We rent survey equipment to harbour offices, gravel pits and small survey firms. We need an unmanned, battery-driven survey boat that follows planned lines by satellite position, logs depth with an echo sounder and shows the operator its surroundings by a steerable camera. Customers drag it over gravel, run it through weed, and return it dirty. It works in lakes, rivers and harbours, turns within its own length, and travels in an estate car. Two people carry it, and sometimes one lets go. Its propellers must stop on command or if its computer hangs. A lost radio link must not strand it.

It must run on our fleet's lithium packs: 114 x 180 x 88 mm, 3.3 kg, 33.6 V full, 720 Wh, 60 A, XT90 socket. Our aerials have N plugs (two) and a TNC plug (one).

| Need | Target or limit |
|---|---|
| Yearly volume | 200 |
| Cost to build | 7,000 euros at most |
| Size, aerials off | 1,300 x 600 x 450 mm at most |
| Mass with packs | 30 kg at most |
| Extra survey gear | 5 kg |
| Draft with that gear | 200 mm at most |
| Survey run | 7 h at 1.5 m/s |
| Top speed | 5 m/s or more |
| Depth range | 0.3 to 80 m |
| Camera view | all round without end; level to 70° up, for bridges |
| Load on any one handle | 290 N |
| Shocks in transport | 3 g, any direction |
| Sealing | IP67 |
| Swamped, with gear | stays afloat |
| Exchange of a damaged drive | 20 min, hand tools |

# The design

**What sets the size**

Energy comes first. I estimate 185 W at 1.5 m/s, so seven hours take 1,295 Wh. One fleet pack holds 720 Wh; two hold 1,440 Wh. Two packs it is, and each feeds its own drive, so a blown fuse leaves the boat one propeller to come home on.

Draft decides the hull. A ducted propeller with its mounting and a weed guard takes 116 mm of height. Hung under a keel that already lies 97 mm deep, it would draw 213 mm against the 200 allowed. The 600 mm of width allowed leaves another way: I split the hull into three floats and put a thruster in each tunnel between them. The tunnels' roofs lie 126 mm above the skegs' feet and the waterline at about 142 mm, so the tunnels run full. Four 8 mm skegs, one on each side of each tunnel, and the forefoot carry the boat ashore, with the guards 10 mm off the ground.

**Shells that the price allows**

Hand-laid laminate would be stiffer, but 400 shells a year in hand work don't suit 7,000 euros. I form hull and deck from ASA sheet over plugs and trim them on a router. Forming asks for lean: 7° on the hull's sides, 5° on the tunnel walls. It also thins the 5 mm hull sheet to about 2.6 mm on average and 1.7 mm at the least. Therefore no screw passes through a tunnel roof. Each has a 3 mm doubler above the thruster, and two bonded ASA rails below it take the screws. Frames are laser-cut ABS; beams and stringers are sawn ABS, which grows with heat much as the hull does. An EPDM fender grips both rims at the seam.

Eleven closed-cell foam blocks fill 19 litres of the hull. Without the two beside the control box, the swamped boat would have only about half a litre in hand.

**Drives that live in silt**

A motor inside the hull needs a shaft seal, and silt wears seals. I choose a flooded outrunner with coated windings: water cools it, and it needs no shaft seal. It turns the propeller directly.

Each propeller is 75 mm across with 100 mm pitch. At 5,300 rpm that is 8.8 m/s of advance, or 5.9 m/s with a third of slip. I estimate 85 N of thrust at standstill for 1.1 N m; the motor is rated at 1.2 N m and gives 1.5 at its peak. The propellers sit 250 mm apart, so one alone turns the boat with 85 N x 0.125 m = 10.6 N m, and the other in reverse adds to that. No rudder is needed.

A sealed hybrid 624 bearing takes the thrust, and a polymer bush aft takes side load only. Going ahead, the outer ring pushes on a 2 mm stainless retainer under two screws: 42.5 N x 10.8 mm over 3.7 mm³ is about 125 MPa, and 170 at the motor's peak; 316 yields at about 205. With nose cone, duct and lock nut off, the rotor draws out aft. The duct is moulded polycarbonate, since 400 alike are needed. The propellers come in two hands of 200, too few for two moulds, so they are sintered nylon. Bases and nose cones are sintered too; the base's seats are then machined true.

Duct and potted speed controller share a 4 mm aluminium bracket on four M5 screws. Thrust acts 51 mm under the rails and the screw pairs are 132 mm apart, so it adds only 85 x 51 / 132 = 33 N to a pair. The weed guard, a welded stainless cage with gaps of about 11 mm, hangs on the same screws.

**A hatch that seals the same every time**

A flat gasket under a lid seals as well as the last customer tightened it. Instead, the milled lid stops on the heads of six rivet nuts. By then a 20 mm upstand round the opening has pressed 2 mm into a 6 mm sponge. Six M6 star knobs hold it without tools. The upstand leaves 208 x 396 mm clear; both packs together take 366 mm and lift straight out. They hang low amidships in bent aluminium trays, under buckled straps. At 3 g each pack pushes with 97 N.

Most fittings are screwed from outside into plates bonded behind the deck. The plates' threads are blind, so a leaking screw leads nowhere. When the boat hangs from one side handle, its two caps share 290 N; each pulls a 40 x 30 mm plate against the skin with 145 N, or 0.12 MPa.

**Looking round under a dome**

Endless pan needs a slip ring, and that takes the middle of the axis. The pan motor therefore rides beside it and rolls a tyred wheel on the fixed base, 2.8:1. The motor's 0.02 N m becomes 0.057 N m at the platform, before losses. A leaf spring presses the tyre with about 4 N; at a friction of 0.5 and a 30 mm radius it slips near 0.06 N m, so a jam at the motor's peak doesn't strain the drive. An optical ring with an index hole finds the true angle again. A 6803 bearing carries the platform. The tilt motor turns the camera directly: even 30 g set 10 mm off the axis asks 0.003 N m of its 0.02.

**Power, signals and stopping**

Each pack passes a 50 A fuse and a 50 A relay on the power board. A drive takes about 30 A on a low pack and is limited to 33 A. The relays stay closed only while the processor's heartbeat arrives; a stop command or 0.1 s of silence drops them. Lost radio doesn't: the boat is to hold station for 30 s, then return along its track.

Whoever stands beside the boat may have no radio, and the power key is small and flat. So a red stop button with a 40 mm head sits on the aft deck, to port. It latches down and itself breaks the current to the relays' coils. The processor is then to disarm the boat, so that twisting the button free starts nothing.

Autopilot, receiver, sounder card and radios sit in a sealed milled box. Its four M12 sockets and five SMA jacks face the hatch. No M12 plug fits another's socket. Each drive's 12 mm cable loops aft and down from a locking plug on the transom; coaxial leads run inside. The 200 kHz transducer sits flush in the keel, ahead of the propellers.

**Building and mending it**

Skegs, rails, frames and foam are bonded to the hull, and the deck is fitted out while its inside is open. Two dowels then set the deck on the hull for bonding. Power unit and control box slide in through the hatch afterwards and come out the same way. Thrusters, packs and aerials go on last.

**Check against the brief**

- Size: met. 1,160 mm over bumper and cable loops, 534 mm over the fender, 384 mm to the dome with aerials off.
- Mass: met on paper. The design mass is 22 kg; dense foam and the guards could make it about 25.4.
- Gear and draft: 5 kg over about 0.42 m² of waterplane sinks it 12 mm, to about 155 mm, and trim adds some 10 mm aft. To be tested afloat. The gear must lie near amidships, so the hatch lid has two blind M5 holes for it, where the ribs cross the spine; two screws keep silt out of them meanwhile. At 3 g the gear pushes with 147 N. With its weight 100 mm up, and a foot as wide as the lid's 168 mm panel, that pulls on the pair with 147 x 100 / 84 = 175 N, which the threads bear easily. What gear at that height costs in stability and in the view aft has to be worked out.
- Seven hours: the packs hold 11% more than my estimate needs, so packs worn below 90% of their capacity fall short. To be tested, and the buyer asked how worn his packs may get.
- Top speed, and turning in its own length: to be tested. First the drag at 5 m/s has to be worked out against the thrust left there.
- Depth: met by the transducer's rating, 0.15 to 100 m: with gear its face lies about 110 mm deep, so 0.3 m of water leaves it 0.19 m; bubbles under way are to be tested.
- Camera: met, endless pan and -10 to 80° of tilt between stops, though masts and whip stand in the view aft, and each hides 1 to 2°; the buyer has yet to accept that. Pan friction is to be tested.
- Handle: to be tested at 290 N on all four, and then with the boat at 30 kg hung from both side handles, one of which is let go: it swings down, and pulls on the other with more than its weight. The pressure behind the caps is low, but strap, deck skin and the deck's bond carry the load too, and have to be worked out for that swing first.
- 3 g: a pack's 97 N at half the height of its tray's end tab gives 97 x 22.5 / 26.3 = 83 MPa, and 5052-H32 yields at about 190; the whole boat is to be tested.
- IP67: to be tested on each boat before delivery.
- Swamped: the weakest point. I estimate 33.5 litres displaced against up to 30.4 kg with gear, which leaves about 3 kg in hand. To be tested, and more foam may be needed.
- Drive exchange: four screws and one plug, from outside. To be timed.
- Weed and harbour salt: open. Weed is to be tested; the aluminium brackets touch stainless guards and screws, and sleeves and washers to part them aren't in the model yet.
- Packs and aerials: met, with XT90, two N sockets and one TNC.
- Stopping and return: missed as yet. Relays and watchdog are specified but not drawn; circuit and firmware are still to be designed and tested, as are line following and depth logging. The stop button is on deck, at the price of one more hole to seal.
- Cost at 200 a year: not costed, which must be done before release. Formed shells, cut sheet parts and sintered nylon serve it.

One more risk stays open: a stone that gets between the skegs can bend a guard, whose sole hangs only 4 mm under the duct. The guard is a separate cage, so it can be replaced, but what its sole bears has to be worked out, and the sole thickened if it reaches the duct.

design.py (build123d, millimetres) builds the pieces and their assembly, and ends with product, the parts list, where each made piece names the folder of its shop programs. Its other words: bodies: what moves as one, the first standing still; joins: how the copies of a body hold; joints: a tree, each at 0 in the pose drawn; flexible: thin and springy; stops: copies that meet at the end of a range; couples: gears, screws, belts and cables; cables: drawn only; order: each copy with the way it comes from, and how far; show: about six seconds of the product at work; in_place: wound, tied or threaded where it sits; yearly: how many are made in a year; spec: the ratings, loads, sizes and flows of such a product; drives: what moves each axis; tools: tool points with their payload; balances: it walks, flies, swims or balances. Part 1 of 4:

FILE: design.py
"""Autonomous survey boat: a one-metre trimaran with two ducted thrusters, an echo sounder and a pan-and-tilt dome camera.
x is to starboard, y forward from the transom, z up from the feet of the skegs."""
import math
from functools import cache

from build123d import *


SEAM, HALF_BEAM, TRANSOM, NOSE = 174, 253, 4, 1020
BOW_TURN_Y, BOW_ANGLE = 741, 25
STERN_R, BOW_TURN_R, NOSE_R = 48, 500, 75
DECK_WALL, HULL_WALL, RIM = 2.4, 3, 10
HULL_SHEET = 5  # forming leaves 2.6 of it on average and 1.7 at the least; so the tunnels' roofs are doubled over the thrusters, and no screw or gasket passes through them
RIM_PINS, RIM_PIN, RIM_PIN_HOLE = [(0, TRANSOM - RIM / 2), (0, NOSE + RIM / 2)], (3, 5), 2.9  # two dowels set the deck on the hull
DECK_LEANS = dict(stern=4, side=6, flank=18, nose=28)
HULL_LEANS = dict(stern=6, side=7, flank=20, nose=34)  # below the water
SCOOP_X, SCOOP_DEPTH, SCOOP_LEAN, SCOOP_JOG = (80, 190), 3, 17, 55  # the two raked faces of the transom
PLATEAU_Z, PLATEAU_X, SHOULDER_Z, SHOULDER_X, CROWN_ANGLE = 273, 135, 253, (161, 220), 20
FALL_Y, FALL_R, SHEER_Y, SHEER_R = 760, 620, 640, 1450  # where plateau and shoulders begin to fall toward the bow
HUMP = [(650, PLATEAU_Z, 20), (694, 292, 25), (726, 288, 20), (748, PLATEAU_Z, 20)]  # y, z, radius of the buttress beside the step
WELL_Z, WELL_X, WELL_Y, WELL_RAKE, WELL_LEAN = 235, 190, (212, 520), (62, 58), 32
STEP_Y, STEP_HALF, STEP_Z, STEP_KNEE, STEP_FALL, STEP_CHAMFER, STEP_LEAN = (634, 922), (97, 84), 310, 788, 7, 12, 5
KEEL_Z, TUNNEL_Z, TUNNEL_X, TUNNEL_LEAN = 45, 126, (74, 176), 5  # it floats at about 142, so the tunnels run full and let no air to the thrusters
STEM_Y, ENTRY_Y, ROCKER_Y, ROCKER_ANGLE, ROCKER_R, BILGE_R, FOREFOOT_R, TUNNEL_R = 958, 760, 630, 21, 700, 7, 19, 14
RAMP_Y, RAMP_ANGLE, RAMP_R = 820, 9, 300  # toward the bow the tunnels' roofs rise out of the water
FENDER_OUT, FENDER_H, BUMPER_OUT, BUMPER_H, BUMPER_Y, BUMPER_PEG = 14, 20, 26, 32, 780, (143, 997)

# ---- Inside the hull
ROOF_Z = TUNNEL_Z + HULL_WALL  # the tunnels' roofs, from inside
BAR = (20, 12)  # stringers lie flat, beams stand on edge; they are ABS, which grows with heat as the hull does
STRINGER_Z, SHELF_Z = ROOF_Z + BAR[1], ROOF_Z + BAR[0]
BEAM_L, BEAM_Y, BEAM_SCREWS, BEAM_TAP = 210, (30, 206, 590, 794), 45, 14
STRINGER_X, STRINGER_L = 97, BEAM_Y[2] - BEAM_Y[1] - BAR[1]
FRAME_T, FRAME_NOTCH, FRAME_WINDOW = 6, 120, (90, 54, 97)  # the notch's half width; the window's width, height and z
FRAME_Y = (BEAM_Y[1] - BAR[1] / 2 - FRAME_T, BEAM_Y[2] + BAR[1] / 2)
SKEG_X, SKEG_T, SKEG_ROOT, SKEG_FOOT = (35, 210), 8, (35, 260), (42, 170)  # a skeg on each side of each tunnel; y of the ends of its root and of its foot
STRIP_W, STRIP_T, STRIP_L, STRIP_GAP = 12, 3, 220, 1
STRIPS = [(x, SKEG_ROOT[1] + (k + 1) * (STRIP_L + STRIP_GAP) - STRIP_L / 2) for x, count in zip(SKEG_X, (2, 1)) for k in range(count)]  # x and y of the middle of each starboard strip, in line ahead of its skeg
STEM_BAND = (110, 60)  # flat run and rise of the strip that is bent round the stem
ROOF_FLAT, DOUBLER_T, DOUBLER_Y = 74, 3, (BEAM_Y[0] + BAR[1] / 2, FRAME_Y[0])  # the width of a tunnel's roof between its corners
SIDE_FOAM_Z, QUARTER_FOAM_L, WING_FOAM_W, BOW_FOAM = (70, 126, 218), 130, 50, (260, 70, 60, 925)  # bow block: length, width, height, y
KEEL_FOAM, KEEL_FOAM_Y = (86, 100, 98), (115, 736)
FORE_FOAM = (80, 160, 100)  # beside the control box: width, length, height
PROBE, PROBE_Y = (30, 12, 8), 180
TRAY_Y, TRAY_T, TRAY_R, TRAY_HALF, TRAY_Z, TRAY_OUT, TRAY_TAB = 398, 1.5, 1.5, 58.5, 84, 103, (70, 45)
TRAY_SCREWS, TRAY_WINDOWS, STRAP = 60, ((76, 130), (130, 26)), (25, 1.2)  # windows in floor and wall
PACK, PACK_PITCH, PACK_PLAY, PACK_PLUG = (114, 180, 88), 186, 0.5, (28, -62)  # 8S5P of 21700 cells
SHELF_T, SHELF_END, FORK_W, GUIDE = 2, 8, 6, (8.5, 2.4, 5.5, 2.5, 6)  # DIN 923 M4: head, its height, shoulder, its length, thread
POWER_Y, POWER_BOARD, BOARD_T = 130, (150, 140), 1.6  # its forward edge, with all plugs and fuses, lies at the hatch
POST_HOLES, EDGE_HOLES = [(side * 70, y) for y in (-65, 20) for side in (-1, 1)], [(side * 40, 63) for side in (-1, 1)]  # for the cover's posts; for two screws between the heavy plugs
STANDOFF, POST_H, COVER_EDGE, COVER_T = (4.2, 10), 50, (12, 7), 2  # the cover reaches so far past its posts
POWER_PLUGS = dict(pack_aft=(-24, 58), pack_fore=(24, 58), drive_port=(-56, 58), drive_starboard=(56, 58), control=(0, 64), deck=(0, 50), probe=(-70, 42))
XT90_PITCH, XT90_H, POWER_LEAD_D, HARNESS_PITCH = 11, 16, 5, 3  # XT90 plugs on leads of 6 mm2; the deck harness has a Micro-Fit 3.0 plug
LEAD_LIFT = 3.5  # where the leads of a pair cross, plus lies so far over their middle, and minus under it
BOX_Y, BOX, BOX_WALLS, BOX_FLOOR, BOX_LEDGE, BOX_POSTS, BOX_R = 720, (180, 134, 48), (3, 4), 3, 11, (16, 37), 6
BOX_SCREWS, BOX_LID_T, BOX_GASKET = (84, 61), 4, (2, 1.4)  # the gasket is sponge: as cut and as squeezed
M12_Z, M12_X, M12_HOLE = 33, dict(Radar=-48, Camera=-16, Sounder=16, Link=48), 16.2  # sockets of IEC 61076-2-101, on the wall that faces the hatch
SMA_Z, SMA_X, SMA_HOLE, SMA_THREAD = 19, (-62, -32, 0, 32, 62), 6.5, 6.35  # SMA 1/4-36 bulkhead jacks
CONTROL_BOARD, CONTROL_HOLES = (160, 108), (72, 47)
CONTROL_PLUGS = dict(Link=(68, -28), Radar=(33, 36), Camera=(-33, 36))
MODULE, MODULE_LIFT, MODULES = (36, 50), 8.5, dict(radio=(-40, -8), receiver=(0, -8), sounder=(40, -8))
SOUNDER_Y, SOUNDER_D, SEAT_D, SEAT_H, SEAT_SPIGOT, SEAT_PCD = 645, 50, 76, 28, 55, 66
KEEL_HOLE = SEAT_SPIGOT + 0.4
SEAT_GROOVE = (52, 57.4, 1.5)  # for an O-ring 52 x 2

SUNK_D = {d: 2.24 * d for d in (2, 3)}  # countersinks for ISO 10642

# ---- Hatch
HATCH_Y, HATCH_HALF, HATCH_CORNER, HATCH_LUG, HATCH_H = 398, (118, 211), 24, (130, 10, 24), 15
PANEL_HALF, PANEL_CORNER, PANEL_H = (84, 204), 27, 1
KNOBS = [(side * x, y) for side in (-1, 1) for x, y in ((100, -183), (119, 0), (100, 183))]
OPENING_HALF, OPENING_CORNER, HATCH_RIB, HATCH_SKIN, HATCH_BAY = (108, 202), 42.5, 3, 1.5, 66
BAYS, RIB_ENDS, LID_ROOM, GROOVE_H = ((100, 194), 38), ((95, 189), 35), ((114, 207), 48), 12  # under the lid, half sizes and corner: the bays, and both edges of the gasket's groove
COAMING_T, NUT_HEAD, NUT_D = 3, 2, 9  # the nuts' heads, with their seals, stop the lid
HATCH_GASKET, UPSTAND = (10, 6, 4), (3, 20)  # sponge: its width, and its thickness as cut and as the upstand's edge squeezes it
UPSTAND_GLUE = 1  # room all round for the scatter of the bent hoop, filled with a two-part structural polyurethane adhesive
CENTRING_H, CENTRING_R, CENTRING_Y = 0.9, 100, 60  # shallow round ribs in the opening, which centre the hoop and keep its bond line
NUT_THREAD, STUD_L = (-8, -20), 35  # a rivet nut's thread begins below its upset neck
GEAR_HOLES, GEAR_TAP = [(0, side * HATCH_BAY) for side in (-1, 1)], 13  # blind M5 holes for survey gear, where the lid's ribs cross its spine

# ---- Deck fittings
GASKET_T, GASKET_SET = 1, 0.8  # solid silicone, as cut and as squeezed
SPONGE_T, SPONGE_SET = 1.5, 1  # closed-cell silicone sponge, where few screws press a wide face
PUCK_Y, PUCK_D, PUCK_H, PUCK_FLANGE, PUCK_PCD, PUCK_HOLE = (74, 858), 61, 21, (86, 4), 74, 16
MAST_X, MAST_Y, MAST_D, MAST_L, SPRING_L, FERRULE_L = 177, 149, 18, (204, 298), 93, 20
COAX_FLANGE, COAX_HOLES, COAX_HOLE, N_THREAD, TNC_THREAD = 25.4, 18.2, 12, 15.9, 11.1  # N 5/8-24 and TNC 7/16-28 on the one-inch flange
WHIP_L = 311
LIGHT_AT, LIGHT, LIGHT_SCREWS = (196, 68), (34, 84, 15), 33
KEY_AT, KEY_D, KEY_THREAD = (96, 74), 31, 22
STOP_HEAD = (40, 12, 22)  # the stop button's head: its diameter, and the heights of its underside and top; hole, gasket and nut are the key's
SOCKET_X, SOCKET_Z, SOCKET_FLANGE, SOCKET_HOLES, SOCKET_HOLE, PLUG_L, CABLE_D = 121, 235, 33, 25, 23, 78, 12
HANDLE_X, HANDLE_Y, HANDLE_PITCH, HANDLE_RISE, HANDLE_SWING, WEBBING = 219, 408, 180, 20, 12, (25, 2.5)
LOOP_PITCH, STERN_HANDLE_Z, BOW_HANDLE_Z = 104, 250, 204
CAP, CAP_SCREWS, CAP_SEAT = (38, 31, 11), 13, 8
RADAR, RADAR_Z, RADAR_SCREWS, RADAR_SEAT_H, RADAR_HOLE = (128, 42, 19), 273, (45, -7), 8, 12
VENT_Y, VENT_Z = 850, 278
BACKING_T, BACKING_TAP = 8, 5.5  # bonded behind the deck while their fittings' waxed screws hold them in place; their holes are blind, and let no water in
COAX_BACKING, SOCKET_BACKING, LIGHT_BACKING, RADAR_BACKING, HANDLE_BACKING, HANDLE_TAP = (40, 40), (50, 44), (8, 14, 38), (102, 20), (40, 30, 10), 6

# ---- Camera; heights from the underside of its base
CAMERA_Y, BASE_D, BASE_H, RING_D, RING_H, DOME_D, DOME_WALL, DOME_LIP, EYE_Z = 709, (122, 103), 17, 101, 7, 75, 2, 83, 35
RING_PCD, BASE_SEAT, CAMERA_HOLE, CAMERA_BACKING, BASE_GROOVE = 90, 12, 50, (104, 72), (75, 80.4, 1.5)  # groove for an O-ring 75 x 2
SLIP_BODY, SLIP_FLANGE, SLIP_ROTOR, SLIP_PCD = (22, 28), (44.5, 2.4), (7.8, 9.5), 35  # a capsule slip ring: diameters and lengths
WELL_D, WELL_FLOOR, PAN_BEARING, PAN_SEAT_D = 57, 9, (17, 26, 5), 25.95  # bearing 6803
PLATFORM_D, PLATFORM_Z, PLATFORM_BORE, YOKE_SCREWS, YOKE_T, YOKE_FLOOR = 44, (10.2, 13), 8, (-6, 10), 2.5, (7, 27)
GIMBAL_D, GIMBAL_L, GIMBAL_HOLES = 20, 11, (6, 5)  # hole radii in case and bell
TILT_X, PAN_X, TRACK_R, WHEEL_W, TYRE = -24, 16, 30, 5.5, (18, 2)
TYRE_FREE = 17  # its bore as sold: it is stretched by 6% onto the wheel
TYRE_SQUEEZE = 0.4  # under the pan spring's 4 N
SPRING_T, SPRING_R, SPRING_ARM, SPRING_SCREWS, SPACER = 0.5, 2, 6, (-8, 17), (5, 5)  # the pan spring's arms are so wide; a spacer's diameter and height
SPRING_KNEE, SPRING_DROP, SPRING_FREE, SPRING_WEB = -3, 7, 5, (20.5, 25, 33)  # x of the knee; its angle as it sits, and how much more when free; heights of the motor's plate
PAN_Z = BASE_H + TYRE[0] / 2 + TYRE[1] - TYRE_SQUEEZE
CODE_RING, CODE_SLOTS, CODE_R, SENSOR_R, SENSOR_ANGLE, EYE = (24, 56, 0.5), 36, (26, 23.3), 25, 145, (19, 18)  # radii of the counting track and of the index
TILT_RANGE, LUG_R, LUG_ANGLES = (-10, 80), (11, 14), (48, 62)  # the cradle's lug, from level toward the top
UNDER_EYE, EYE_LEAD_Y, EYE_LEAD_R = 18, -2, 4.5  # the height at which leads pass under the tilting cradle; where the camera's own lead runs, and the radius of its bends

# ---- Thrusters, along their own z (forward), from the aft face of the base
THRUSTER_X, THRUSTER_Y = sum(TUNNEL_X) / 2, 122
HUB_D, PROPELLER_D, PITCH, BLADES = 43, 75, 100, 3  # 5,300 rpm give 6 m/s at a slip of a third
BLADE_SECTIONS = [(16, 26, 3.4), (24, 31, 2.8), (31, 31, 2.2), (38, 20, 1.5)]  # radius, chord, thickness
DUCT_R, DUCT_Z, DUCT_KNEE, BLADE_Z, PAD_Y, PAD_HOLES, TAIL_Z = (38, 43), (-67, 7), -34, -27, 47, (8, (-14, -32)), (-60, -92)
ARM_R, ARM_W, ARM_Z, DISC_H = 40.5, 7, (-5, 4), 8
NOSE_L, NOSE_WALL, NOSE_SCREWS, NOSE_NOTCH = 34, 2.5, 14.5, (16, 8.5, 32)  # the notch for the leads: its width, floor and forward end
TUBE_END, BUSH, LEAD_R, LEAD_D, LEAD_PITCH = -45, (6, 8, 6, 12, 1), 11.5, 4, 5.2  # bush: bore, outside, length, flange, its thickness
STATOR_BORE, STATOR_FLAT, STATOR_PLAY = 13.2, 6, 0.05  # the stator's bore, its flat from the axis, and their play on the milled tube
TUBE_D, TUBE_FLAT = STATOR_BORE - STATOR_PLAY, STATOR_FLAT - STATOR_PLAY
THRUST_BEARING, THRUST_SEAT_D, THRUST_RELIEF, RETAINER_T, RETAINER_W = (4, 13, 5), 12.96, 10.4, 2, 16  # bearing 624; the relief's diameter clears its seals
STATOR_D, STATOR_Z, ROTOR_D, ROTOR_Z, MAGNET_T = 30, (-43.5, -3.5), (35, 38.5), (-54, -1), 2
CAP_Z, CAP_BOSS, CAP_SCREW_R, DOWEL_Z, PROPELLER_END = (-56, -49, -46.7), 12, 11, -51.5, 2.5
FLUSH_D, FLUSH_PCD = 6, 24  # four holes in cap and hub, by which water passes through the windings and takes silt out
SHAFT_D, SHAFT_PRESS, SHAFT_HEAD, SHAFT_END, SHAFT_THREAD = 5.96, 6.03, (8, 1.5), 15, 8  # M4 for so long
SHOULDER_AT = DISC_H - THRUST_BEARING[2]  # of the shaft, and of the bearing's seat
RAIL, RAIL_X, RAIL_Y, RAIL_INSERT, RAMP_MITRE = (15, 16), 26, (-92, 96), (6, 10), 60  # width and height; its ends at the roof; an M5 insert
BRACKET_Y, BRACKET_HALF, BRACKET_T, BRACKET_WINDOWS, LUG_Y, CLIP_Y = (-106, 63), 34, 4, ((-73, -41), (19, 49)), (-80, 52), -99
ESC, ESC_Y, ESC_EARS = (32, 84, 14), -34, (12.5, 46, 2.5)  # the speed controller; x and y of its screws, and its ears' thickness
BRACKET_Z = TUNNEL_Z - RAIL[1] - BRACKET_T
THRUSTER_Z = BRACKET_Z - PAD_Y
GUARD_T, GUARD_R, GUARD_GAP, GUARD_SOLE, GUARD_LUG = 2, 2, (2, 4), (-60, 22), (22, 19)  # gaps beside and under the duct; the lugs' length and inner edge
GUARD_BARS, GUARD_PITCH, BAR_DEPTH, GUARD_ANGLE, GUARD_TOE, GUARD_TIP = 6, 13, 10, 35, 42, 5  # the tips end this far under the roof
GUARD_TIE, GUARD_COMB = (164, 180, 13), (8, 4)  # the tie's edges, and its depth under the roof; how deep the bars stand in sole and tie
WEED_RAMP, WEED_RAMP_Y = (30, 8), 203  # length and height; its aft face, just ahead of the bars' tips


def tan(angle):
    return math.tan(math.radians(angle))


def cos(angle):
    return math.cos(math.radians(angle))


def sin(angle):
    return math.sin(math.radians(angle))


def outline(corners, inset=0.0, plane=Plane.XY):
    """A face through anticlockwise corners (u, v, radius), set in by inset, or by one inset for each side."""
    points = [Vector(c[0], c[1]) for c in corners]
    insets = inset if isinstance(inset, list) else [inset] * len(points)
    ways = [(b - a).normalized() for a, b in zip(points, points[1:] + points[:1])]
    bends = []
    for k, corner in enumerate(corners):
        a, b = ways[k - 1], ways[k]
        turn = math.atan2(a.cross(b).Z, a.dot(b))
        point = points[k] + (b * insets[k - 1] - a * insets[k]) / math.sin(turn)
        radius = corner[2] - math.copysign(1, turn) * min(insets[k - 1], insets[k], key=abs) if len(corner) > 2 and corner[2] else 0
        reach = radius * math.tan(abs(turn) / 2)
        bends.append((point - a * reach, a, point + b * reach, radius))
    edges = []
    for (start, way, end, radius), following in zip(bends, bends[1:] + bends[:1]):
        if radius:
            edges.append(Edge.make_tangent_arc(start, way, end))
        edges.append(Edge.make_line(end, following[0]))
    return plane * Face(Wire(edges))


def both_sides(half):
    """The corners of a starboard half, and their mirror images."""
    return half + [(-c[0], *c[1:]) for c in reversed(half)]


def ruled(lower, upper):
    return Solid.make_loft([lower.outer_wire(), upper.outer_wire()], ruled=True)


def creases(shape, keep=lambda edge: True):
    """The edges at which two faces meet at an angle."""
    faces = {}
    for face in shape.faces():
        for edge in face.edges():
            faces.setdefault(edge, []).append(face)
    sharp = lambda e, f: len(f) == 2 and f[0].normal_at(e @ 0.5).dot(f[1].normal_at(e @ 0.5)) < 0.995
    return [e for e, f in faces.items() if e.length > 1e-3 and keep(e) and sharp(e, f)]


def plan(rise, leans, inset=0.0, z=SEAM, scoops=False):
    """The boat's outline at rise above or below the seam, where its sides have leaned in."""
    lean = {side: rise * tan(angle) + inset / cos(angle) for side, angle in leans.items()}
    aft, side, nose = TRANSOM + lean["stern"], HALF_BEAM - lean["side"], NOSE - lean["nose"]
    flank = HALF_BEAM - lean["flank"] / cos(BOW_ANGLE)
    half = [(side, aft, STERN_R - inset), (side, BOW_TURN_Y + (flank - side) / tan(BOW_ANGLE), BOW_TURN_R - inset),
            (flank - (nose - BOW_TURN_Y) * tan(BOW_ANGLE), nose, NOSE_R - inset)]
    if scoops:
        floor = TRANSOM + SCOOP_DEPTH + rise * tan(SCOOP_LEAN) + inset / cos(SCOOP_LEAN)
        run, shift, radius = (floor - aft) / tan(SCOOP_JOG), inset * tan(SCOOP_JOG / 2), 3.2 + rise / 11
        inner, outer = SCOOP_X[0] - shift - rise / 20, SCOOP_X[1] + shift
        half = [(inner, aft, radius - inset), (inner + run, floor, radius + inset), (outer - run, floor, radius + inset), (outer, aft, radius - inset)] + half
    return outline(both_sides(half), plane=Plane.XY.offset(z))


def across(y):
    """The plane of a cross-section: u to starboard, v up."""
    return Plane.XZ.offset(-y)


def well(inset):
    """The recess in the starboard shoulder where a handle lies."""
    out = 110
    corners = [(WELL_X, WELL_Y[1], 30), (WELL_X, WELL_Y[0], 22), (WELL_X + out, WELL_Y[0] - out * tan(WELL_RAKE[0]), 22), (WELL_X + out, WELL_Y[1] + out * tan(WELL_RAKE[1]), 22)]
    floor, depth = WELL_Z - inset, 24
    with BuildPart() as recess:
        add(ruled(*(outline(corners, -(z - WELL_Z) * tan(WELL_LEAN) - inset / cos(WELL_LEAN), Plane.XY.offset(z)) for z in (floor, WELL_Z + depth))))
        fillet(recess.edges().group_by(Axis.Z)[0], 6 + inset)
    return recess.part


def camera_step(inset):
    """The raised block forward of the hatch, with its chamfered top."""
    corners = both_sides([(STEP_HALF[0], STEP_Y[0], 20), (STEP_HALF[1], STEP_Y[1], 20)])
    drop = (1000 - STEP_KNEE) * tan(STEP_FALL)
    with BuildPart() as block:
        add(ruled(*(outline(corners, (z - PLATEAU_Z) * tan(STEP_LEAN) + inset, Plane.XY.offset(z)) for z in (SEAM + 38, STEP_Z + 12))))
        extrude(outline([(600, SEAM + 28), (1000, SEAM + 28), (1000, STEP_Z - drop), (STEP_KNEE, STEP_Z, 300), (600, STEP_Z)], inset, Plane.YZ), amount=150, both=True, mode=Mode.INTERSECT)
        chamfer(creases(block.part, lambda e: e.center().Z > SHOULDER_Z + 9), STEP_CHAMFER - inset * 0.6)
        fillet(creases(block.part, lambda e: e.center().Z > SHOULDER_Z + 9), 6 - inset)
    return block.part


@cache
def deck_body(inset):
    """The solid under the deck's skin (inset 0), or under its inner face."""
    slope = (PLATEAU_Z - SHOULDER_Z) / (SHOULDER_X[0] - PLATEAU_X)
    section = both_sides([(340, SEAM - 32), (340, SHOULDER_Z - (340 - SHOULDER_X[1]) * tan(CROWN_ANGLE)), (SHOULDER_X[1], SHOULDER_Z, 40), (SHOULDER_X[0], SHOULDER_Z, 8), (PLATEAU_X - 60, PLATEAU_Z + 60 * slope)])
    knee = FALL_Y + FALL_R * tan(12)
    profile = [(-40, SEAM - 72), (knee + 200, SEAM - 72), (knee + 200, PLATEAU_Z - 200 * tan(24)), (knee, PLATEAU_Z, FALL_R), *reversed(HUMP), (-40, PLATEAU_Z)]
    with BuildPart() as body:
        extrude(outline(section, inset, across(-30)), amount=SHEER_Y + 30, dir=(0, 1, 0))
        revolve(outline(section, inset, across(SHEER_Y)), Axis((0, SHEER_Y, PLATEAU_Z - SHEER_R), (-1, 0, 0)), 19)
        extrude(outline(profile, inset, Plane.YZ), amount=400, both=True, mode=Mode.INTERSECT)
        fillet(creases(body.part, lambda e: 90 < abs(e.center().X) < 150 and e.center().Z > SEAM + 18), 10 - inset)
        add([well(inset), mirror(well(inset), Plane.YZ, mode=Mode.PRIVATE)], mode=Mode.SUBTRACT)
        fillet(creases(body.part, lambda e: 165 < abs(e.center().X) < 300 and 0 < e.center().Y < 800 and e.center().Z > SEAM + 48), 8 - inset)
        add(ruled(plan(0, DECK_LEANS, inset, scoops=True), plan(125, DECK_LEANS, inset, SEAM + 125, True)), mode=Mode.INTERSECT)
        fillet(creases(body.part, lambda e: e.center().Z > SEAM + 5), 5.8 - inset)
        add(camera_step(inset))
        fillet(creases(body.part, lambda e: e.center().Z > SEAM + 5), 4 + inset)
    return body.part


def centre_hull(inset):
    """The middle float, which tapers to the stem."""
    def level(z):
        lean = (TUNNEL_Z - z) * tan(TUNNEL_LEAN) + inset / cos(TUNNEL_LEAN)
        return outline(both_sides([(TUNNEL_X[0], -60), (TUNNEL_X[0], ENTRY_Y, 700), (38, STEM_Y, 43)]), lean, Plane.XY.offset(z))
    with BuildPart() as float_:
        add(ruled(level(KEEL_Z + inset), level(SEAM - 8)))
        fillet([e for e in float_.edges().group_by(Axis.Z)[0] if e.center().Y > -30], FOREFOOT_R - inset)
    return float_.part


def sponson(inset):
    """The starboard float, whose bottom rises toward the bow."""
    low, top = KEEL_Z - 10, SEAM - 8
    wall = lambda z: (TUNNEL_X[1] + (TUNNEL_Z - z) * tan(TUNNEL_LEAN), z)
    with BuildPart() as float_:
        extrude(outline([wall(low), (330, low), (330, top + 2), wall(top + 2)], [0, 0, 0, inset], across(-40)), amount=1100, dir=(0, 1, 0))
        extrude(outline([(-40, KEEL_Z), (ROCKER_Y, KEEL_Z, ROCKER_R), (ROCKER_Y + (top - KEEL_Z) / tan(ROCKER_ANGLE), top), (-40, top)], [inset, inset, 0, 0], Plane.YZ), amount=400, mode=Mode.INTERSECT)
        fillet(creases(float_.part, lambda e: e.center().X < 250 and e.center().Y > 0 and e.center().Z < top - 5), TUNNEL_R - inset)
    return float_.part


@cache
def hull_body(inset):
    """The solid inside the hull's skin (inset 0), or inside its inner face: three floats with two tunnels between them."""
    roof = [(-20, TUNNEL_Z), (RAMP_Y, TUNNEL_Z, RAMP_R), (1080, TUNNEL_Z + (1080 - RAMP_Y) * tan(RAMP_ANGLE)), (1080, SEAM + 20), (-20, SEAM + 20)]
    with BuildPart() as body:
        extrude(outline(roof, [inset, inset, 0, 0, 0], Plane.YZ), amount=300, both=True)
        add([centre_hull(inset), sponson(inset), mirror(sponson(inset), Plane.YZ, mode=Mode.PRIVATE)])
        fillet(creases(body.part, lambda e: TUNNEL_Z - 1 < e.center().Z < SEAM - 12 and abs(e.center().X) < 295 and -15 < e.center().Y < 1050), TUNNEL_R + inset)
        add(ruled(plan(SEAM - KEEL_Z + 8, HULL_LEANS, inset, KEEL_Z - 8), plan(0, HULL_LEANS, inset)), mode=Mode.INTERSECT)
        fillet(creases(body.part, lambda e: e.center().Z < SEAM - 5), BILGE_R - inset)
    return body.part


def seam_outline(out, z):
    """The plain outline at the seam, so much wider than the skin."""
    return plan(0, dict(stern=0, side=0, flank=0, nose=0), -out, z)


def corners_of(x, y):
    return [(-x, -y), (x, -y), (x, y), (-x, y)]


def circle_of(d, count, start=0):
    return [(d / 2 * cos(start + 360 * k / count), d / 2 * sin(start + 360 * k / count)) for k in range(count)]


def octagon(half, corner, radius):
    x, y = half
    return both_sides([(x - corner, -y, radius), (x, corner - y, radius), (x, y - corner, radius), (x - corner, y, radius)])


def half_section(corners):
    """A face in the XZ plane through corners (r, z, radius), to be revolved about z."""
    return outline(corners, plane=Plane.XZ)


def spots(places, points, z=0):
    """The same points in each of several places."""
    return [place * Pos(*point, z) for place in places for point in points]


UP = (Align.CENTER, Align.CENTER, Align.MIN)
DOWN = (Align.CENTER, Align.CENTER, Align.MAX)
FLIP = Rot(180, 0, 0)
SIDES = (-1, 1)  # port, starboard

# ---- Where the fittings sit on the deck: z points out of the face
HATCH_SEAT = Pos(0, HATCH_Y, PLATEAU_Z)
CAMERA_SEAT = Pos(0, CAMERA_Y, STEP_Z)
KEY_SEAT = Pos(*KEY_AT, PLATEAU_Z)
STOP_SEAT = Pos(-KEY_AT[0], KEY_AT[1], PLATEAU_Z)
PUCK_SEATS = [Pos(0, PUCK_Y[0], PLATEAU_Z), Pos(0, PUCK_Y[1], STEP_Z - (PUCK_Y[1] - STEP_KNEE) * tan(STEP_FALL)) * Rot(-STEP_FALL, 0, 0)]
COAX_SEATS = [*(Pos(side * MAST_X, MAST_Y, SHOULDER_Z) for side in SIDES), Pos(0, MAST_Y, PLATEAU_Z)]
LIGHT_SEATS = [Pos(side * LIGHT_AT[0], LIGHT_AT[1], SHOULDER_Z) for side in SIDES]
SOCKET_SEATS = [Pos(side * SOCKET_X, TRANSOM + SCOOP_DEPTH + (SOCKET_Z - SEAM) * tan(SCOOP_LEAN), SOCKET_Z) * Rot(90 - SCOOP_LEAN, 0, 0) for side in SIDES]
HANDLE_SEATS = [Pos(side * HANDLE_X, HANDLE_Y, WELL_Z) * Rot(0, 0, -side * 90) for side in SIDES]
STERN_SEAT = Pos(0, TRANSOM + (STERN_HANDLE_Z - SEAM) * tan(DECK_LEANS["stern"]), STERN_HANDLE_Z) * Rot(90 - DECK_LEANS["stern"], 0, 0)
BOW_SEAT = Pos(0, NOSE - (BOW_HANDLE_Z - SEAM) * tan(DECK_LEANS["nose"]), BOW_HANDLE_Z) * Rot(0, 0, 180) * Rot(90 - DECK_LEANS["nose"], 0, 0)
CAP_SEATS = [place * Rot(0, 0, turn) * Pos(pitch / 2, 0, 0) * Rot(0, 0, facing)
             for place, pitch, facing in [*((p, HANDLE_PITCH, 180) for p in HANDLE_SEATS), (STERN_SEAT, LOOP_PITCH, 0), (BOW_SEAT, LOOP_PITCH, 0)] for turn in (0, 180)]
RADAR_SEAT = Pos(0, STEP_Y[1] - (RADAR_Z - PLATEAU_Z) * tan(STEP_LEAN), RADAR_Z) * Rot(0, 0, 180) * Rot(90 - STEP_LEAN, 0, 0)
STEP_TAPER = math.degrees(math.atan((STEP_HALF[0] - STEP_HALF[1]) / (STEP_Y[1] - STEP_Y[0])))
VENT_SEAT = Pos(STEP_HALF[0] - (VENT_Y - STEP_Y[0]) * tan(STEP_TAPER), VENT_Y, PLATEAU_Z) * Rot(0, 0, 90 + STEP_TAPER) * Rot(90 - STEP_LEAN, 0, 0) * Pos(0, VENT_Z - PLATEAU_Z, 0)

PUCK_SCREWS = circle_of(PUCK_PCD, 4, 45)
COAX_SCREWS = corners_of(COAX_HOLES / 2, COAX_HOLES / 2)
SOCKET_SCREWS = corners_of(SOCKET_HOLES / 2, SOCKET_HOLES / 2)
CAP_HOLES = [(side * CAP_SCREWS / 2, 0) for side in SIDES]
LIGHT_HOLES = [(0, side * LIGHT_SCREWS) for side in SIDES]
RADAR_HOLES = [(side * RADAR_SCREWS[0], RADAR_SCREWS[1]) for side in SIDES]
BASE_SCREWS, RING_SCREWS, SLIP_SCREWS = circle_of(RING_PCD, 6), circle_of(RING_PCD, 3, 90), circle_of(SLIP_PCD, 3, 90)
CENTRE = [(0, 0)]
DECK_HOLES = [  # places, diameter
    (spots([HATCH_SEAT], KNOBS), NUT_D + 0.2), (spots([CAMERA_SEAT], CENTRE), CAMERA_HOLE), (spots([CAMERA_SEAT], BASE_SCREWS), 3.4),
    (spots(PUCK_SEATS, CENTRE), PUCK_HOLE), (spots(PUCK_SEATS, PUCK_SCREWS), 3.4), (spots(COAX_SEATS, CENTRE), COAX_HOLE), (spots(COAX_SEATS, COAX_SCREWS), 3.4),
    (spots(LIGHT_SEATS, CENTRE), 8), (spots(LIGHT_SEATS, LIGHT_HOLES), 3.4), (spots([KEY_SEAT, STOP_SEAT], CENTRE), KEY_THREAD + 0.5),
    (spots(SOCKET_SEATS, CENTRE), SOCKET_HOLE), (spots(SOCKET_SEATS, SOCKET_SCREWS), 3.4), (spots(CAP_SEATS, CAP_HOLES), 4.5),
    (spots([RADAR_SEAT], [(0, RADAR_SCREWS[1])]), RADAR_HOLE), (spots([RADAR_SEAT], RADAR_HOLES), 3.4), (spots([VENT_SEAT], CENTRE), 8.5),
    (spots([Pos(0, 0, SEAM + DECK_WALL)], RIM_PINS), RIM_PIN[0] + 0.2)]


# ======== Shells and what is bonded to them

def make_deck():
    with BuildPart() as deck:
        add(deck_body(0))
        extrude(seam_outline(RIM, SEAM), amount=DECK_WALL, dir=(0, 0, 1))
        add(deck_body(DECK_WALL), mode=Mode.SUBTRACT)
        extrude(HATCH_SEAT * ribbed_opening(), amount=5, both=True, mode=Mode.SUBTRACT)
        add([place * Solid.make_cylinder(d / 2, 6, Plane.XY.offset(-4.5)) for places, d in DECK_HOLES for place in places], mode=Mode.SUBTRACT)
    return deck.part


def make_hull():
    with BuildPart() as hull:
        add(hull_body(0))
        extrude(seam_outline(RIM, SEAM), amount=HULL_WALL, dir=(0, 0, -1))
        add(hull_body(HULL_WALL), mode=Mode.SUBTRACT)
        with Locations((0, SOUNDER_Y, KEEL_Z)):
            Cylinder(KEEL_HOLE / 2, 10, mode=Mode.SUBTRACT)
        with Locations(*[(*point, SEAM) for point in RIM_PINS]):
            Cylinder(RIM_PIN_HOLE / 2, HULL_WALL, align=DOWN, mode=Mode.SUBTRACT)
    return hull.part


def band(inner, outer, height):
    """A ring round the seam, between two distances from the skin."""
    z = SEAM - height / 2
    return Face(seam_outline(outer, z).outer_wire(), [seam_outline(inner, z).outer_wire()])


def outer_edges(ring):
    return [edge for face in ring.faces().filter_by(Plane.XY) for edge in face.outer_wire().edges()]


def make_fender():
    """A D profile whose slot grips both rims."""
    with BuildPart() as fender:
        extrude(band(0.6, FENDER_OUT, FENDER_H), amount=FENDER_H, dir=(0, 0, 1))
        fillet(outer_edges(fender.part), 6)
        extrude(band(FENDER_OUT - 1, FENDER_OUT + 1, 2), amount=2, dir=(0, 0, 1), mode=Mode.SUBTRACT)
        extrude(seam_outline(RIM + 0.2, SEAM - HULL_WALL - 0.1), amount=HULL_WALL + DECK_WALL + 0.2, dir=(0, 0, 1), mode=Mode.SUBTRACT)
    return fender.part


def make_bow_bumper():
    """A slit tube over the fender."""
    with BuildPart() as bumper:
        extrude(band(4, BUMPER_OUT, BUMPER_H), amount=BUMPER_H, dir=(0, 0, 1))
        fillet(outer_edges(bumper.part), 15)
        with BuildPart(mode=Mode.SUBTRACT) as slit:
            extrude(seam_outline(FENDER_OUT, SEAM - FENDER_H / 2), amount=FENDER_H, dir=(0, 0, 1))
            fillet(outer_edges(slit.part), 6)
        split(bisect_by=across(BUMPER_Y), keep=Keep.BOTTOM)
        with Locations(*[(side * BUMPER_PEG[0], BUMPER_PEG[1], SEAM + FENDER_H / 2) for side in SIDES]):
            Cylinder(3.2 / 2, BUMPER_H, align=UP, mode=Mode.SUBTRACT)
    return bumper.part


def make_bumper_peg():
    with BuildPart() as peg:
        revolve(half_section([(0, -5.5), (2, -5.5), (2, 0), (5.5, 0), (5.5, 7, 3), (0, 7)]), Axis.Z)
    return peg.part


def frame_outline(y):
    """What fits the hull's section at a frame's forward face, with 0.2 for the glue; u is to starboard, v up."""
    rocker = max(y + FRAME_T - ROCKER_Y + ROCKER_R * tan(ROCKER_ANGLE / 2), 0)  # how far the side floats' bottoms have been rising there
    floor = KEEL_Z + ROCKER_R - math.sqrt(ROCKER_R ** 2 - rocker ** 2)
    lean = lambda z: (TUNNEL_Z - z) * tan(TUNNEL_LEAN)
    side = lambda z: plan(SEAM - z, HULL_LEANS).split(across(y + FRAME_T), Keep.BOTTOM).bounding_box().max.X
    half = [(TUNNEL_X[0] - lean(KEEL_Z), KEEL_Z, FOREFOOT_R), *((x, TUNNEL_Z, TUNNEL_R) for x in TUNNEL_X), (TUNNEL_X[1] + lean(floor), floor, TUNNEL_R), (side(floor), floor, BILGE_R), (HALF_BEAM, SEAM)]
    with BuildSketch() as frame:
        add(outline(both_sides(half), [2 if k == len(half) - 1 else HULL_WALL + 0.2 for k in range(2 * len(half))]))  # its top stays 2 under the seam
        with Locations((0, SHELF_Z)):
            RectangleRounded(2 * FRAME_NOTCH, 60, 5, align=(Align.CENTER, Align.MIN), mode=Mode.SUBTRACT)  # shelves and cables pass over it
        with Locations((0, FRAME_WINDOW[2])):
            RectangleRounded(*FRAME_WINDOW[:2], 15, mode=Mode.SUBTRACT)
        with Locations((0, KEEL_Z + HULL_WALL)):
            Circle(10, mode=Mode.SUBTRACT)  # limber hole
    return frame.sketch


def make_aft_frame():
    with BuildPart() as frame:
        extrude(frame_outline(FRAME_Y[0]), amount=FRAME_T, dir=(0, 0, 1))
    return frame.part


def make_fore_frame():
    with BuildPart() as frame:
        extrude(frame_outline(FRAME_Y[1]), amount=FRAME_T, dir=(0, 0, 1))
    return frame.part


STRINGER_HOLES = [(0, end * PACK_PITCH / 2 + k * TRAY_SCREWS) for end in SIDES for k in (-1, 0, 1)]
BEAM_HOLES = [(side * BEAM_SCREWS, 0) for side in SIDES]


def make_stringer():
    """Bonded on a tunnel's roof between two beams, with the trays screwed on as its jig."""
    with BuildPart() as stringer:
        Box(BAR[0], STRINGER_L, BAR[1], align=UP)
        with Locations(*[(*point, BAR[1]) for point in STRINGER_HOLES]):
            Hole(4 / 2)
    return stringer.part


def make_beam():
    """Bonded across the middle float, with its shelf screwed on as a jig."""
    with BuildPart() as beam:
        Box(BEAM_L, BAR[1], BAR[0], align=UP)
        with Locations(*[(*point, BAR[0]) for point in BEAM_HOLES]):
            Hole(4 / 2, BEAM_TAP)
    return beam.part


def make_keel_strip():
    with BuildPart() as strip:
        extrude(outline(both_sides([(STRIP_L / 2 - STRIP_T, 0), (STRIP_L / 2, STRIP_T)]), plane=Plane.YZ), amount=STRIP_W / 2, both=True)
    return strip.part


def make_skeg():
    """The boat stands and runs aground on four of these, which reach 10 below the weed guards. Flat: x is forward, y is up."""
    with BuildPart() as skeg:
        extrude(outline([(SKEG_ROOT[0], KEEL_Z), (SKEG_FOOT[0], 0, 10), (SKEG_FOOT[1], 0, 60), (SKEG_ROOT[1], KEEL_Z - STRIP_T), (SKEG_ROOT[1], KEEL_Z)]), amount=SKEG_T)
    return skeg.part


def make_roof_doubler():
    """Bonded on a tunnel's roof, over the thruster's rails, from the aft beam to the aft frame."""
    with BuildPart() as doubler:
        with BuildSketch():
            RectangleRounded(ROOF_FLAT, DOUBLER_Y[1] - DOUBLER_Y[0], 5)
        extrude(amount=DOUBLER_T)
    return doubler.part


RAIL_HOLES = [(0, y) for y in LUG_Y]


def ramped_bar(width, height, aft, fore):
    """A bar that lies under a tunnel's roof, and slopes up to it at its forward end; z = 0 is its underside."""
    with BuildPart() as bar:
        extrude(outline([(aft, 0), (fore - height * tan(RAMP_MITRE), 0), (fore, height), (aft, height)], plane=Plane.YZ), amount=width / 2, both=True)
    return bar.part


def make_thruster_rail():
    """A pair is bonded under each roof, with the bracket screwed on as its jig; they reach forward under the aft frame, and their holes are blind."""
    d, length = RAIL_INSERT
    with BuildPart() as rail:
        add(ramped_bar(*RAIL, *RAIL_Y))
        with Locations(*RAIL_HOLES):
            Cylinder(d / 2, length + 1, align=UP, mode=Mode.SUBTRACT)
            with Locations((0, 0, length + 1)):
                Cone(d / 2, 0, 0.3 * d, align=UP, mode=Mode.SUBTRACT)
    return rail.part


def make_weed_ramp():
    """It leads weed from the roof down past the tips of the guard's bars, which so needn't come near the skin."""
    return ramped_bar(ROOF_FLAT, WEED_RAMP[1], 0, WEED_RAMP[0])


STEM_BEND = (90 - TUNNEL_LEAN, FOREFOOT_R)  # angle, radius


def bent_strip(run, rise, angle, radius):
    """A wear strip that runs flat to the origin, and turns up there round the hull's edge."""
    bend = Axis((0, 0, radius), (1, 0, 0))
    section = outline(both_sides([(STRIP_W / 2, -STRIP_T), (STRIP_W / 2, 0)]), plane=across(0))
    with BuildPart() as strip:
        extrude(section, amount=run, dir=(0, -1, 0))
        revolve(section, bend, angle)
        extrude(section.rotate(bend, angle), amount=rise, dir=(0, cos(angle), sin(angle)))
    return strip.part


def make_stem_band():
    return bent_strip(*STEM_BAND, *STEM_BEND)


SIDE_FOAM_L = FRAME_Y[1] - FRAME_Y[0] - FRAME_T - 2
WING_FOAM = (WING_FOAM_W, SIDE_FOAM_L, SIDE_FOAM_Z[2] - ROOF_Z)


def side_foam_section():
    """x and z of the block that fills the starboard float, 0.2 off its walls."""
    low, knee, top = SIDE_FOAM_Z
    inner = lambda z: TUNNEL_X[1] + (TUNNEL_Z - z) * tan(TUNNEL_LEAN) + (HULL_WALL + 0.2) / cos(TUNNEL_LEAN)
    outer = lambda z: HALF_BEAM - (SEAM - z) * tan(HULL_LEANS["side"]) - (HULL_WALL + 0.2) / cos(HULL_LEANS["side"])
    return [(inner(low), low), (outer(low), low), (outer(knee), knee), (outer(knee), top), (inner(top), top)]


def float_foam(length):
    with BuildPart() as foam:
        extrude(outline(side_foam_section(), plane=Plane.XZ), amount=length / 2, both=True)
    return foam.part


def make_side_foam():
    return float_foam(SIDE_FOAM_L)


def make_quarter_foam():
    return float_foam(QUARTER_FOAM_L)


def make_wing_foam():
    with BuildPart() as foam:
        Box(*WING_FOAM, align=UP)
    return foam.part


def make_fore_foam():
    with BuildPart() as foam:
        Box(*FORE_FOAM, align=UP)
    return foam.part


def make_bow_foam():
    length, width, height, _ = BOW_FOAM
    taper = width / 2 * tan(BOW_ANGLE)
    with BuildPart() as foam:
        extrude(outline(both_sides([(length / 2 + taper, -width / 2), (length / 2 - taper, width / 2)])), amount=height)
    return foam.part


def make_keel_foam():
    with BuildPart() as foam:
        Box(*KEEL_FOAM, align=UP)
    return foam.part


def make_leak_probe():
    """Two bare pins stand just above the bilge's floor."""
    with BuildPart() as probe:
        Box(*PROBE, align=UP)
        with Locations(*[Pos(side * PROBE[0] / 4, PROBE[1] / 2, 2) * Rot(-90, 0, 0) for side in SIDES]):
            Cylinder(1, 5, align=UP)
    return probe.part


SEAT_BORE = SOUNDER_D + 0.3
SEAT_SCREWS = circle_of(SEAT_PCD, 4, 45)


def make_transducer_seat():
    bore, (groove_in, groove_out, groove) = SEAT_BORE / 2, SEAT_GROOVE
    with BuildPart() as ring:
        revolve(half_section([(bore, -HULL_WALL), (SEAT_SPIGOT / 2 - 0.5, -HULL_WALL), (SEAT_SPIGOT / 2, 0.5 - HULL_WALL), (SEAT_SPIGOT / 2, 0), (SEAT_D / 2, 0), (SEAT_D / 2, SEAT_H - 0.5),
                              (SEAT_D / 2 - 0.5, SEAT_H), (groove_out / 2, SEAT_H), (groove_out / 2, SEAT_H - groove), (bore + 0.5, SEAT_H - groove), (bore, SEAT_H - groove - 0.5)]), Axis.Z)
        with Locations(*[(*point, SEAT_H) for point in SEAT_SCREWS]):
            Hole(3 / 2, 10)
    return ring.part


def make_transducer():
    """Its face lies flush with the keel; z = 0 is the underside of its flange."""
    face = -SEAT_H - HULL_WALL
    with BuildPart() as unit:
        revolve(half_section([(0, face), (SOUNDER_D / 2, face, 1), (SOUNDER_D / 2, 0), (SEAT_D / 2 - 1, 0), (SEAT_D / 2 - 1, 4), (20, 4), (18, 12), (6, 12), (5, 24), (0, 24)]), Axis.Z)
        with Locations(*[(*point, 4) for point in SEAT_SCREWS]):
            Hole(3.4 / 2)
    return unit.part


# ======== Hatch

OPENING = octagon(OPENING_HALF, OPENING_CORNER, 11)
PANEL = octagon(PANEL_HALF, PANEL_CORNER, 4)
LUG = [(HATCH_HALF[0], -HATCH_LUG[2], 12), (HATCH_LUG[0], -HATCH_LUG[1], 5), (HATCH_LUG[0], HATCH_LUG[1], 5), (HATCH_HALF[0], HATCH_LUG[2], 12)]
HATCH = both_sides([*octagon(HATCH_HALF, HATCH_CORNER, 5)[:2], *LUG, *octagon(HATCH_HALF, HATCH_CORNER, 5)[2:4]])
GROOVE = (octagon(*LID_ROOM, 10), octagon(*RIB_ENDS, 10))  # its outer and inner edge
GASKET_Z = COAMING_T + NUT_HEAD + GROOVE_H  # the groove's roof, over the deck
UPSTAND_LINE = UPSTAND_GLUE + UPSTAND[0] / 2  # from the opening's edge to the middle of the upstand


def ribbed_opening():
    """The opening in deck and coaming. Its ribs stand on the long sides, away from the corners, where the hoop gives to a finger's push."""
    with BuildSketch() as opening:
        add(outline(OPENING))
        with Locations(*corners_of(OPENING_HALF[0] + CENTRING_R - CENTRING_H, CENTRING_Y)):
            Circle(CENTRING_R, mode=Mode.SUBTRACT)
    return opening.face()


def hatch_pockets():
    """Six bays between a spine and two ribs."""
    ((x, y), corner), rib, r = BAYS, HATCH_RIB / 2, 10
    end = [(rib, HATCH_BAY + rib, r), (x, HATCH_BAY + rib, r), (x, y - corner, r), (x - corner, y, r), (rib, y, r)]
    middle = [(rib, rib - HATCH_BAY, r), (x, rib - HATCH_BAY, r), (x, HATCH_BAY - rib, r), (rib, HATCH_BAY - rib, r)]
    starboard = [end, middle, [(u, -v, r) for u, v, r in reversed(end)]]
    return starboard + [[(-u, v, r) for u, v, r in reversed(bay)] for bay in starboard]


def make_hatch_lid():
    """Its skirt comes down outside the upstand; the gasket is bonded in the groove behind it."""
    with BuildPart() as lid:
        extrude(outline(HATCH), amount=HATCH_H)
        extrude(outline(PANEL, plane=Plane.XY.offset(HATCH_H)), amount=PANEL_H)
        extrude([outline(bay) for bay in hatch_pockets()], amount=HATCH_H - HATCH_SKIN, mode=Mode.SUBTRACT)
        extrude(outline(GROOVE[0]) - outline(GROOVE[1]), amount=GROOVE_H, dir=(0, 0, 1), mode=Mode.SUBTRACT)
        with Locations(*[(*knob, HATCH_H) for knob in KNOBS]):
            Hole(6.6 / 2)
        with Locations(*[(*point, HATCH_H + PANEL_H) for point in GEAR_HOLES]):
            Hole(5 / 2, GEAR_TAP)
    return lid.part


def make_coaming():
    with BuildPart() as coaming:
        with BuildSketch():
            add(outline(HATCH))
            add(ribbed_opening(), mode=Mode.SUBTRACT)
            with Locations(*KNOBS):
                Circle(NUT_D / 2, mode=Mode.SUBTRACT)
        extrude(amount=COAMING_T)
    return coaming.part


def hatch_ring(width, height):
    """A ring about the upstand's middle line."""
    with BuildPart() as ring:
        with BuildSketch():
            add(outline(OPENING, UPSTAND_LINE - width / 2))
            add(outline(OPENING, UPSTAND_LINE + width / 2), mode=Mode.SUBTRACT)
        extrude(amount=height)
    return ring.part


def make_hatch_upstand():
    """A hoop of flat bar on edge, bonded all round in the opening: it keeps wash out, and stays straight from knob to knob under the gasket."""
    return hatch_ring(*UPSTAND)


def make_hatch_gasket():
    return hatch_ring(*HATCH_GASKET[:2])


def make_rivet_nut():
    """M6 with a closed end; z = 0 is the underside of its head."""
    # Setting upsets its neck behind the deck; that bulge is left out, and the seal under its head is drawn as part of it
    start, end = NUT_THREAD
    with BuildPart() as nut:
        revolve(half_section([(0, end - 3), (NUT_D / 2, end - 3, 1), (NUT_D / 2, 0), (6.5, 0), (6.5, NUT_HEAD), (3.6, NUT_HEAD), (3.6, start + 0.6), (3, start), (3, end), (0, end)]), Axis.Z)
    return nut.part


def make_star_knob():
    with BuildPart() as knob:
        revolve(half_section([(0, -STUD_L), (2.5, -STUD_L), (3, 0.5 - STUD_L), (3, 0), (6.5, 0), (6.5, 7), (15.5, 9, 1.5), (15.5, 13, 2), (7, 14), (0, 14)]), Axis.Z)
        with PolarLocations(17, 6):
            Cylinder(5.2, 15, align=UP, mode=Mode.SUBTRACT)
    return knob.part

# ======== Deck fittings

def flange_plate(side, thickness, bore, screws, hole):
    """A square plate or gasket with a bore and four holes."""
    with BuildPart() as plate:
        with BuildSketch():
            RectangleRounded(side, side, 3)
            Circle(bore / 2, mode=Mode.SUBTRACT)
            with Locations(*screws):
                Circle(hole / 2, mode=Mode.SUBTRACT)
        extrude(amount=thickness)
    return plate.part


def round_plate(outer, inner, thickness, screws, hole):
    with BuildPart() as plate:
        with BuildSketch():
            Circle(outer / 2)
            Circle(inner / 2, mode=Mode.SUBTRACT)
            with Locations(*screws):
                Circle(hole / 2, mode=Mode.SUBTRACT)
        extrude(amount=thickness)
    return plate.part


def make_coax_gasket():
    return flange_plate(COAX_FLANGE + 1, GASKET_T, COAX_HOLE, COAX_SCREWS, 3.4)


def backing(plate, bore, screws):
    """Its face at z = 0 is bonded to the deck."""
    with BuildPart() as block:
        extrude(plate, amount=BACKING_T)
        Cylinder(bore / 2, BACKING_T, align=UP, mode=Mode.SUBTRACT)
        with Locations(*screws):
            Cylinder(3 / 2, BACKING_TAP, align=UP, mode=Mode.SUBTRACT)
    return block.part


def make_coax_backing():
    return backing(RectangleRounded(*COAX_BACKING, 5), COAX_HOLE, COAX_SCREWS)


def make_socket_gasket():
    return flange_plate(SOCKET_FLANGE + 1, GASKET_T, SOCKET_HOLE, SOCKET_SCREWS, 3.4)


def make_socket_backing():
    return backing(RectangleRounded(*SOCKET_BACKING, 5), SOCKET_HOLE + 1, SOCKET_SCREWS)


def make_light_backing():
    end, middle, length = LIGHT_BACKING  # half widths, half length
    return backing(outline(both_sides([(end, -length, 5), (middle, 0, 40), (end, length, 5)])), 8, LIGHT_HOLES)


def make_antenna_gasket():
    return round_plate(PUCK_FLANGE[0], PUCK_PCD - 14, SPONGE_T, PUCK_SCREWS, 3.4)


def make_antenna_backing():
    return backing(Circle(PUCK_PCD / 2 + 5), PUCK_PCD - 10, PUCK_SCREWS)


def make_handle_backing():
    """Bonded behind a cap; its holes are blind, so that they let no water in."""
    with BuildPart() as block:
        Box(*HANDLE_BACKING, align=UP)
        with Locations(*CAP_HOLES):
            Cylinder(4 / 2, HANDLE_TAP, align=UP, mode=Mode.SUBTRACT)
    return block.part


def make_satellite_antenna():
    flange, thick = PUCK_FLANGE
    with BuildPart() as puck:
        revolve(half_section([(0, -16), (5, -16), (5, 0), (flange / 2, 0), (flange / 2, thick, 1.5), (PUCK_D / 2 + 1, thick, 1), (PUCK_D / 2, PUCK_H, 6), (0, PUCK_H + 1)]), Axis.Z)
        with Locations(*[(*point, thick) for point in PUCK_SCREWS]):
            CounterSinkHole(3.4 / 2, SUNK_D[3] / 2, counter_sink_angle=90)
    return puck.part


def coax_socket(thread):
    with BuildPart() as socket:
        add(flange_plate(COAX_FLANGE, 2, 3, COAX_SCREWS, 3.4))
        revolve(half_section([(0, -16), (3.5, -16), (3.5, -7), (5, -7), (5, 1), (thread / 2 - 1, 1), (thread / 2 - 1, 4), (thread / 2, 4), (thread / 2, 15), (0, 15)]), Axis.Z)
    return socket.part


def make_n_socket():
    return coax_socket(N_THREAD)


def make_tnc_socket():
    return coax_socket(TNC_THREAD)


def make_mast_spring():
    """An N plug, a close-wound barrel spring and the threaded socket for the mast's ferrule; z = 0 is its foot."""
    coils, low, high = 13, 23, 69
    pitch = (high - low) / coils
    barrel = [8.2 + 2.6 * sin(180 * (k + 0.5) / coils) ** 3 for k in range(coils)]
    waves = [point for k, r in enumerate(barrel) for point in ((r - 1.2, low + k * pitch + 0.3), (r + 0.6, low + (k + 0.5) * pitch, 1.1), (r - 1.2, low + (k + 1) * pitch - 0.3))]
    with BuildPart() as foot:
        revolve(half_section([(0, 11), (N_THREAD / 2, 11), (N_THREAD / 2, 0), (9.5, 0), (9.5, low, 0.8), (7.6, low), *waves, (7.6, high), (10, high, 0.8), (10, SPRING_L),
                              (N_THREAD / 2, SPRING_L), (N_THREAD / 2, SPRING_L - 13), (0, SPRING_L - 13)]), Axis.Z)
    return foot.part


def make_mast_ferrule():
    r = MAST_D / 2 + 0.4
    with BuildPart() as ferrule:
        revolve(half_section([(0, -11), (N_THREAD / 2, -11), (N_THREAD / 2, 0), (r, 0), (r, FERRULE_L, 0.3), (MAST_D / 2 - 1.5, FERRULE_L), (MAST_D / 2 - 1.5, 5), (0, 5)]), Axis.Z)
    return ferrule.part


def mast(length):
    r = MAST_D / 2
    with BuildPart() as tube:
        revolve(half_section([(0, 5), (r - 1.55, 5), (r - 1.55, FERRULE_L), (r, FERRULE_L), (r, length - 20), (r + 1.2, length - 20), (r + 1.2, length, 2.5), (0, length)]), Axis.Z)
    return tube.part


def make_short_mast():
    return mast(MAST_L[0])


def make_long_mast():
    return mast(MAST_L[1])


def make_whip_plug():
    """The whip's TNC plug and coupling."""
    with BuildPart() as plug:
        revolve(half_section([(0, 11), (TNC_THREAD / 2, 11), (TNC_THREAD / 2, 0), (7.5, 0, 0.6), (7.5, 14, 0.6), (6, 14), (6, 17), (7.2, 17), (7.2, 22), (6, 22), (6, 37), (6.6, 37), (6.6, 40), (6, 40), (6, 48), (0, 48)]), Axis.Z)
    return plug.part


def make_whip():
    with BuildPart() as whip:
        revolve(half_section([(0, 48), (5.8, 48), (4.6, 115, 2), (2.2, 116), (1.8, WHIP_L - 14), (3.4, WHIP_L - 13), (3.4, WHIP_L, 2.5), (0, WHIP_L)]), Axis.Z)
    return whip.part


LIGHT_BASE, LIGHT_SEAT = 8, 4  # heights of the housing and of the seats of its screws


def light_outline(inset, z):
    half, length = LIGHT[0] / 2, LIGHT[1] / 2
    return outline(both_sides([(half * 0.55, -length, 9), (half + 1.5, 0, 90), (half * 0.55, length, 9)]), inset, Plane.XY.offset(z))


def make_light_gasket():
    with BuildPart() as gasket:
        with BuildSketch():
            add(light_outline(0, 0))
            Circle(8 / 2, mode=Mode.SUBTRACT)
            with Locations(*LIGHT_HOLES):
                Circle(3.4 / 2, mode=Mode.SUBTRACT)
        extrude(amount=SPONGE_T)
    return gasket.part


def make_light_housing():
    with BuildPart() as housing:
        extrude(light_outline(0, 0), amount=3)
        add(ruled(light_outline(2, 3), light_outline(4, LIGHT_BASE)))
        Cylinder(3.5, 8, align=DOWN)
        with Locations(*[(*point, LIGHT_BASE) for point in LIGHT_HOLES]):
            CounterBoreHole(3.4 / 2, 6.2 / 2, LIGHT_BASE - LIGHT_SEAT)
    return housing.part


def make_light_lens():
    with BuildPart() as lens:
        for z, (width, length) in ((LIGHT_BASE, (23, 58)), (LIGHT[2] - 2.5, (19, 46)), (LIGHT[2], (11, 30))):
            with BuildSketch(Plane.XY.offset(z)):
                Ellipse(width / 2, length / 2)
        loft()
    return lens.part


def make_key_gasket():
    return make_sleeve(KEY_D + 1, KEY_THREAD + 0.5, 0, GASKET_T)


def make_power_key():
    with BuildPart() as key:
        revolve(half_section([(0, -24), (KEY_THREAD / 2, -24), (KEY_THREAD / 2, 0), (KEY_D / 2, 0), (KEY_D / 2, 3.2, 2), (6, 5.5, 20), (0, 5.5)]), Axis.Z)
    return key.part


def make_stop_button():
    """Struck, it latches down; a twist frees it."""
    head, low, top = STOP_HEAD
    with BuildPart() as stop:
        revolve(half_section([(0, -24), (KEY_THREAD / 2, -24), (KEY_THREAD / 2, 0), (KEY_D / 2, 0), (KEY_D / 2, 4), (12, 4), (12, low), (head / 2, low, 1), (head / 2, top - 2, 4), (0, top)]), Axis.Z)
    return stop.part


def panel_nut(thread, flats, height):
    with BuildPart() as nut:
        with BuildSketch():
            RegularPolygon(flats / 2, 6, major_radius=False)
            Circle(thread / 2, mode=Mode.SUBTRACT)
        extrude(amount=height)
    return nut.part


def make_vent_gasket():
    return make_sleeve(14, 8.5, 0, GASKET_T)


def make_vent():
    with BuildPart() as vent:
        revolve(half_section([(2, -8), (4, -8), (4, 0), (6.5, 0), (6.5, 7, 2), (0, 7), (0, 5), (2, 5)]), Axis.Z)
    return vent.part


def make_thruster_socket():
    with BuildPart() as socket:
        add(flange_plate(SOCKET_FLANGE, 3, 6, SOCKET_SCREWS, 3.4))
        revolve(half_section([(0, -20), (11, -20), (11, 1), (12, 1), (12, 6), (13, 6), (13, 18), (0, 18)]), Axis.Z)
    return socket.part


def make_thruster_plug():
    """Fluted locking ring, body and cable nut; z = 0 is the ring's mouth."""
    end = PLUG_L - 6
    with BuildPart() as plug:
        revolve(half_section([(0, 12), (13, 12), (13, 0), (16.5, 0, 1), (16.5, 25, 2), (14, 26), (14, 36), (15, 36), (15, 43, 1), (12.5, 45), (11, 56), (12, 56), (12, 64, 1.5), (9, 66), (8.5, end, 1), (0, end)]), Axis.Z)
        with PolarLocations(18.5, 10):
            Cylinder(3, 21, align=UP, mode=Mode.SUBTRACT)
        with Locations((0, 15.5, 26)):
            Box(9, 6, 9)  # release catch
    return plug.part


def make_radar():
    with BuildPart() as radar:
        with BuildSketch():
            RectangleRounded(*RADAR[:2], 5)
        extrude(amount=RADAR[2])
        fillet(radar.edges().group_by(Axis.Z)[-1], 2.5)
        with Locations((0, RADAR_SCREWS[1])):
            Cylinder(4.5, 12, align=DOWN)
        with Locations(*[(*point, RADAR[2]) for point in RADAR_HOLES]):
            CounterBoreHole(3.4 / 2, 6.5 / 2, RADAR[2] - RADAR_SEAT_H)
    return radar.part


RADAR_TAPS = [(x, 0) for x, _ in RADAR_HOLES]
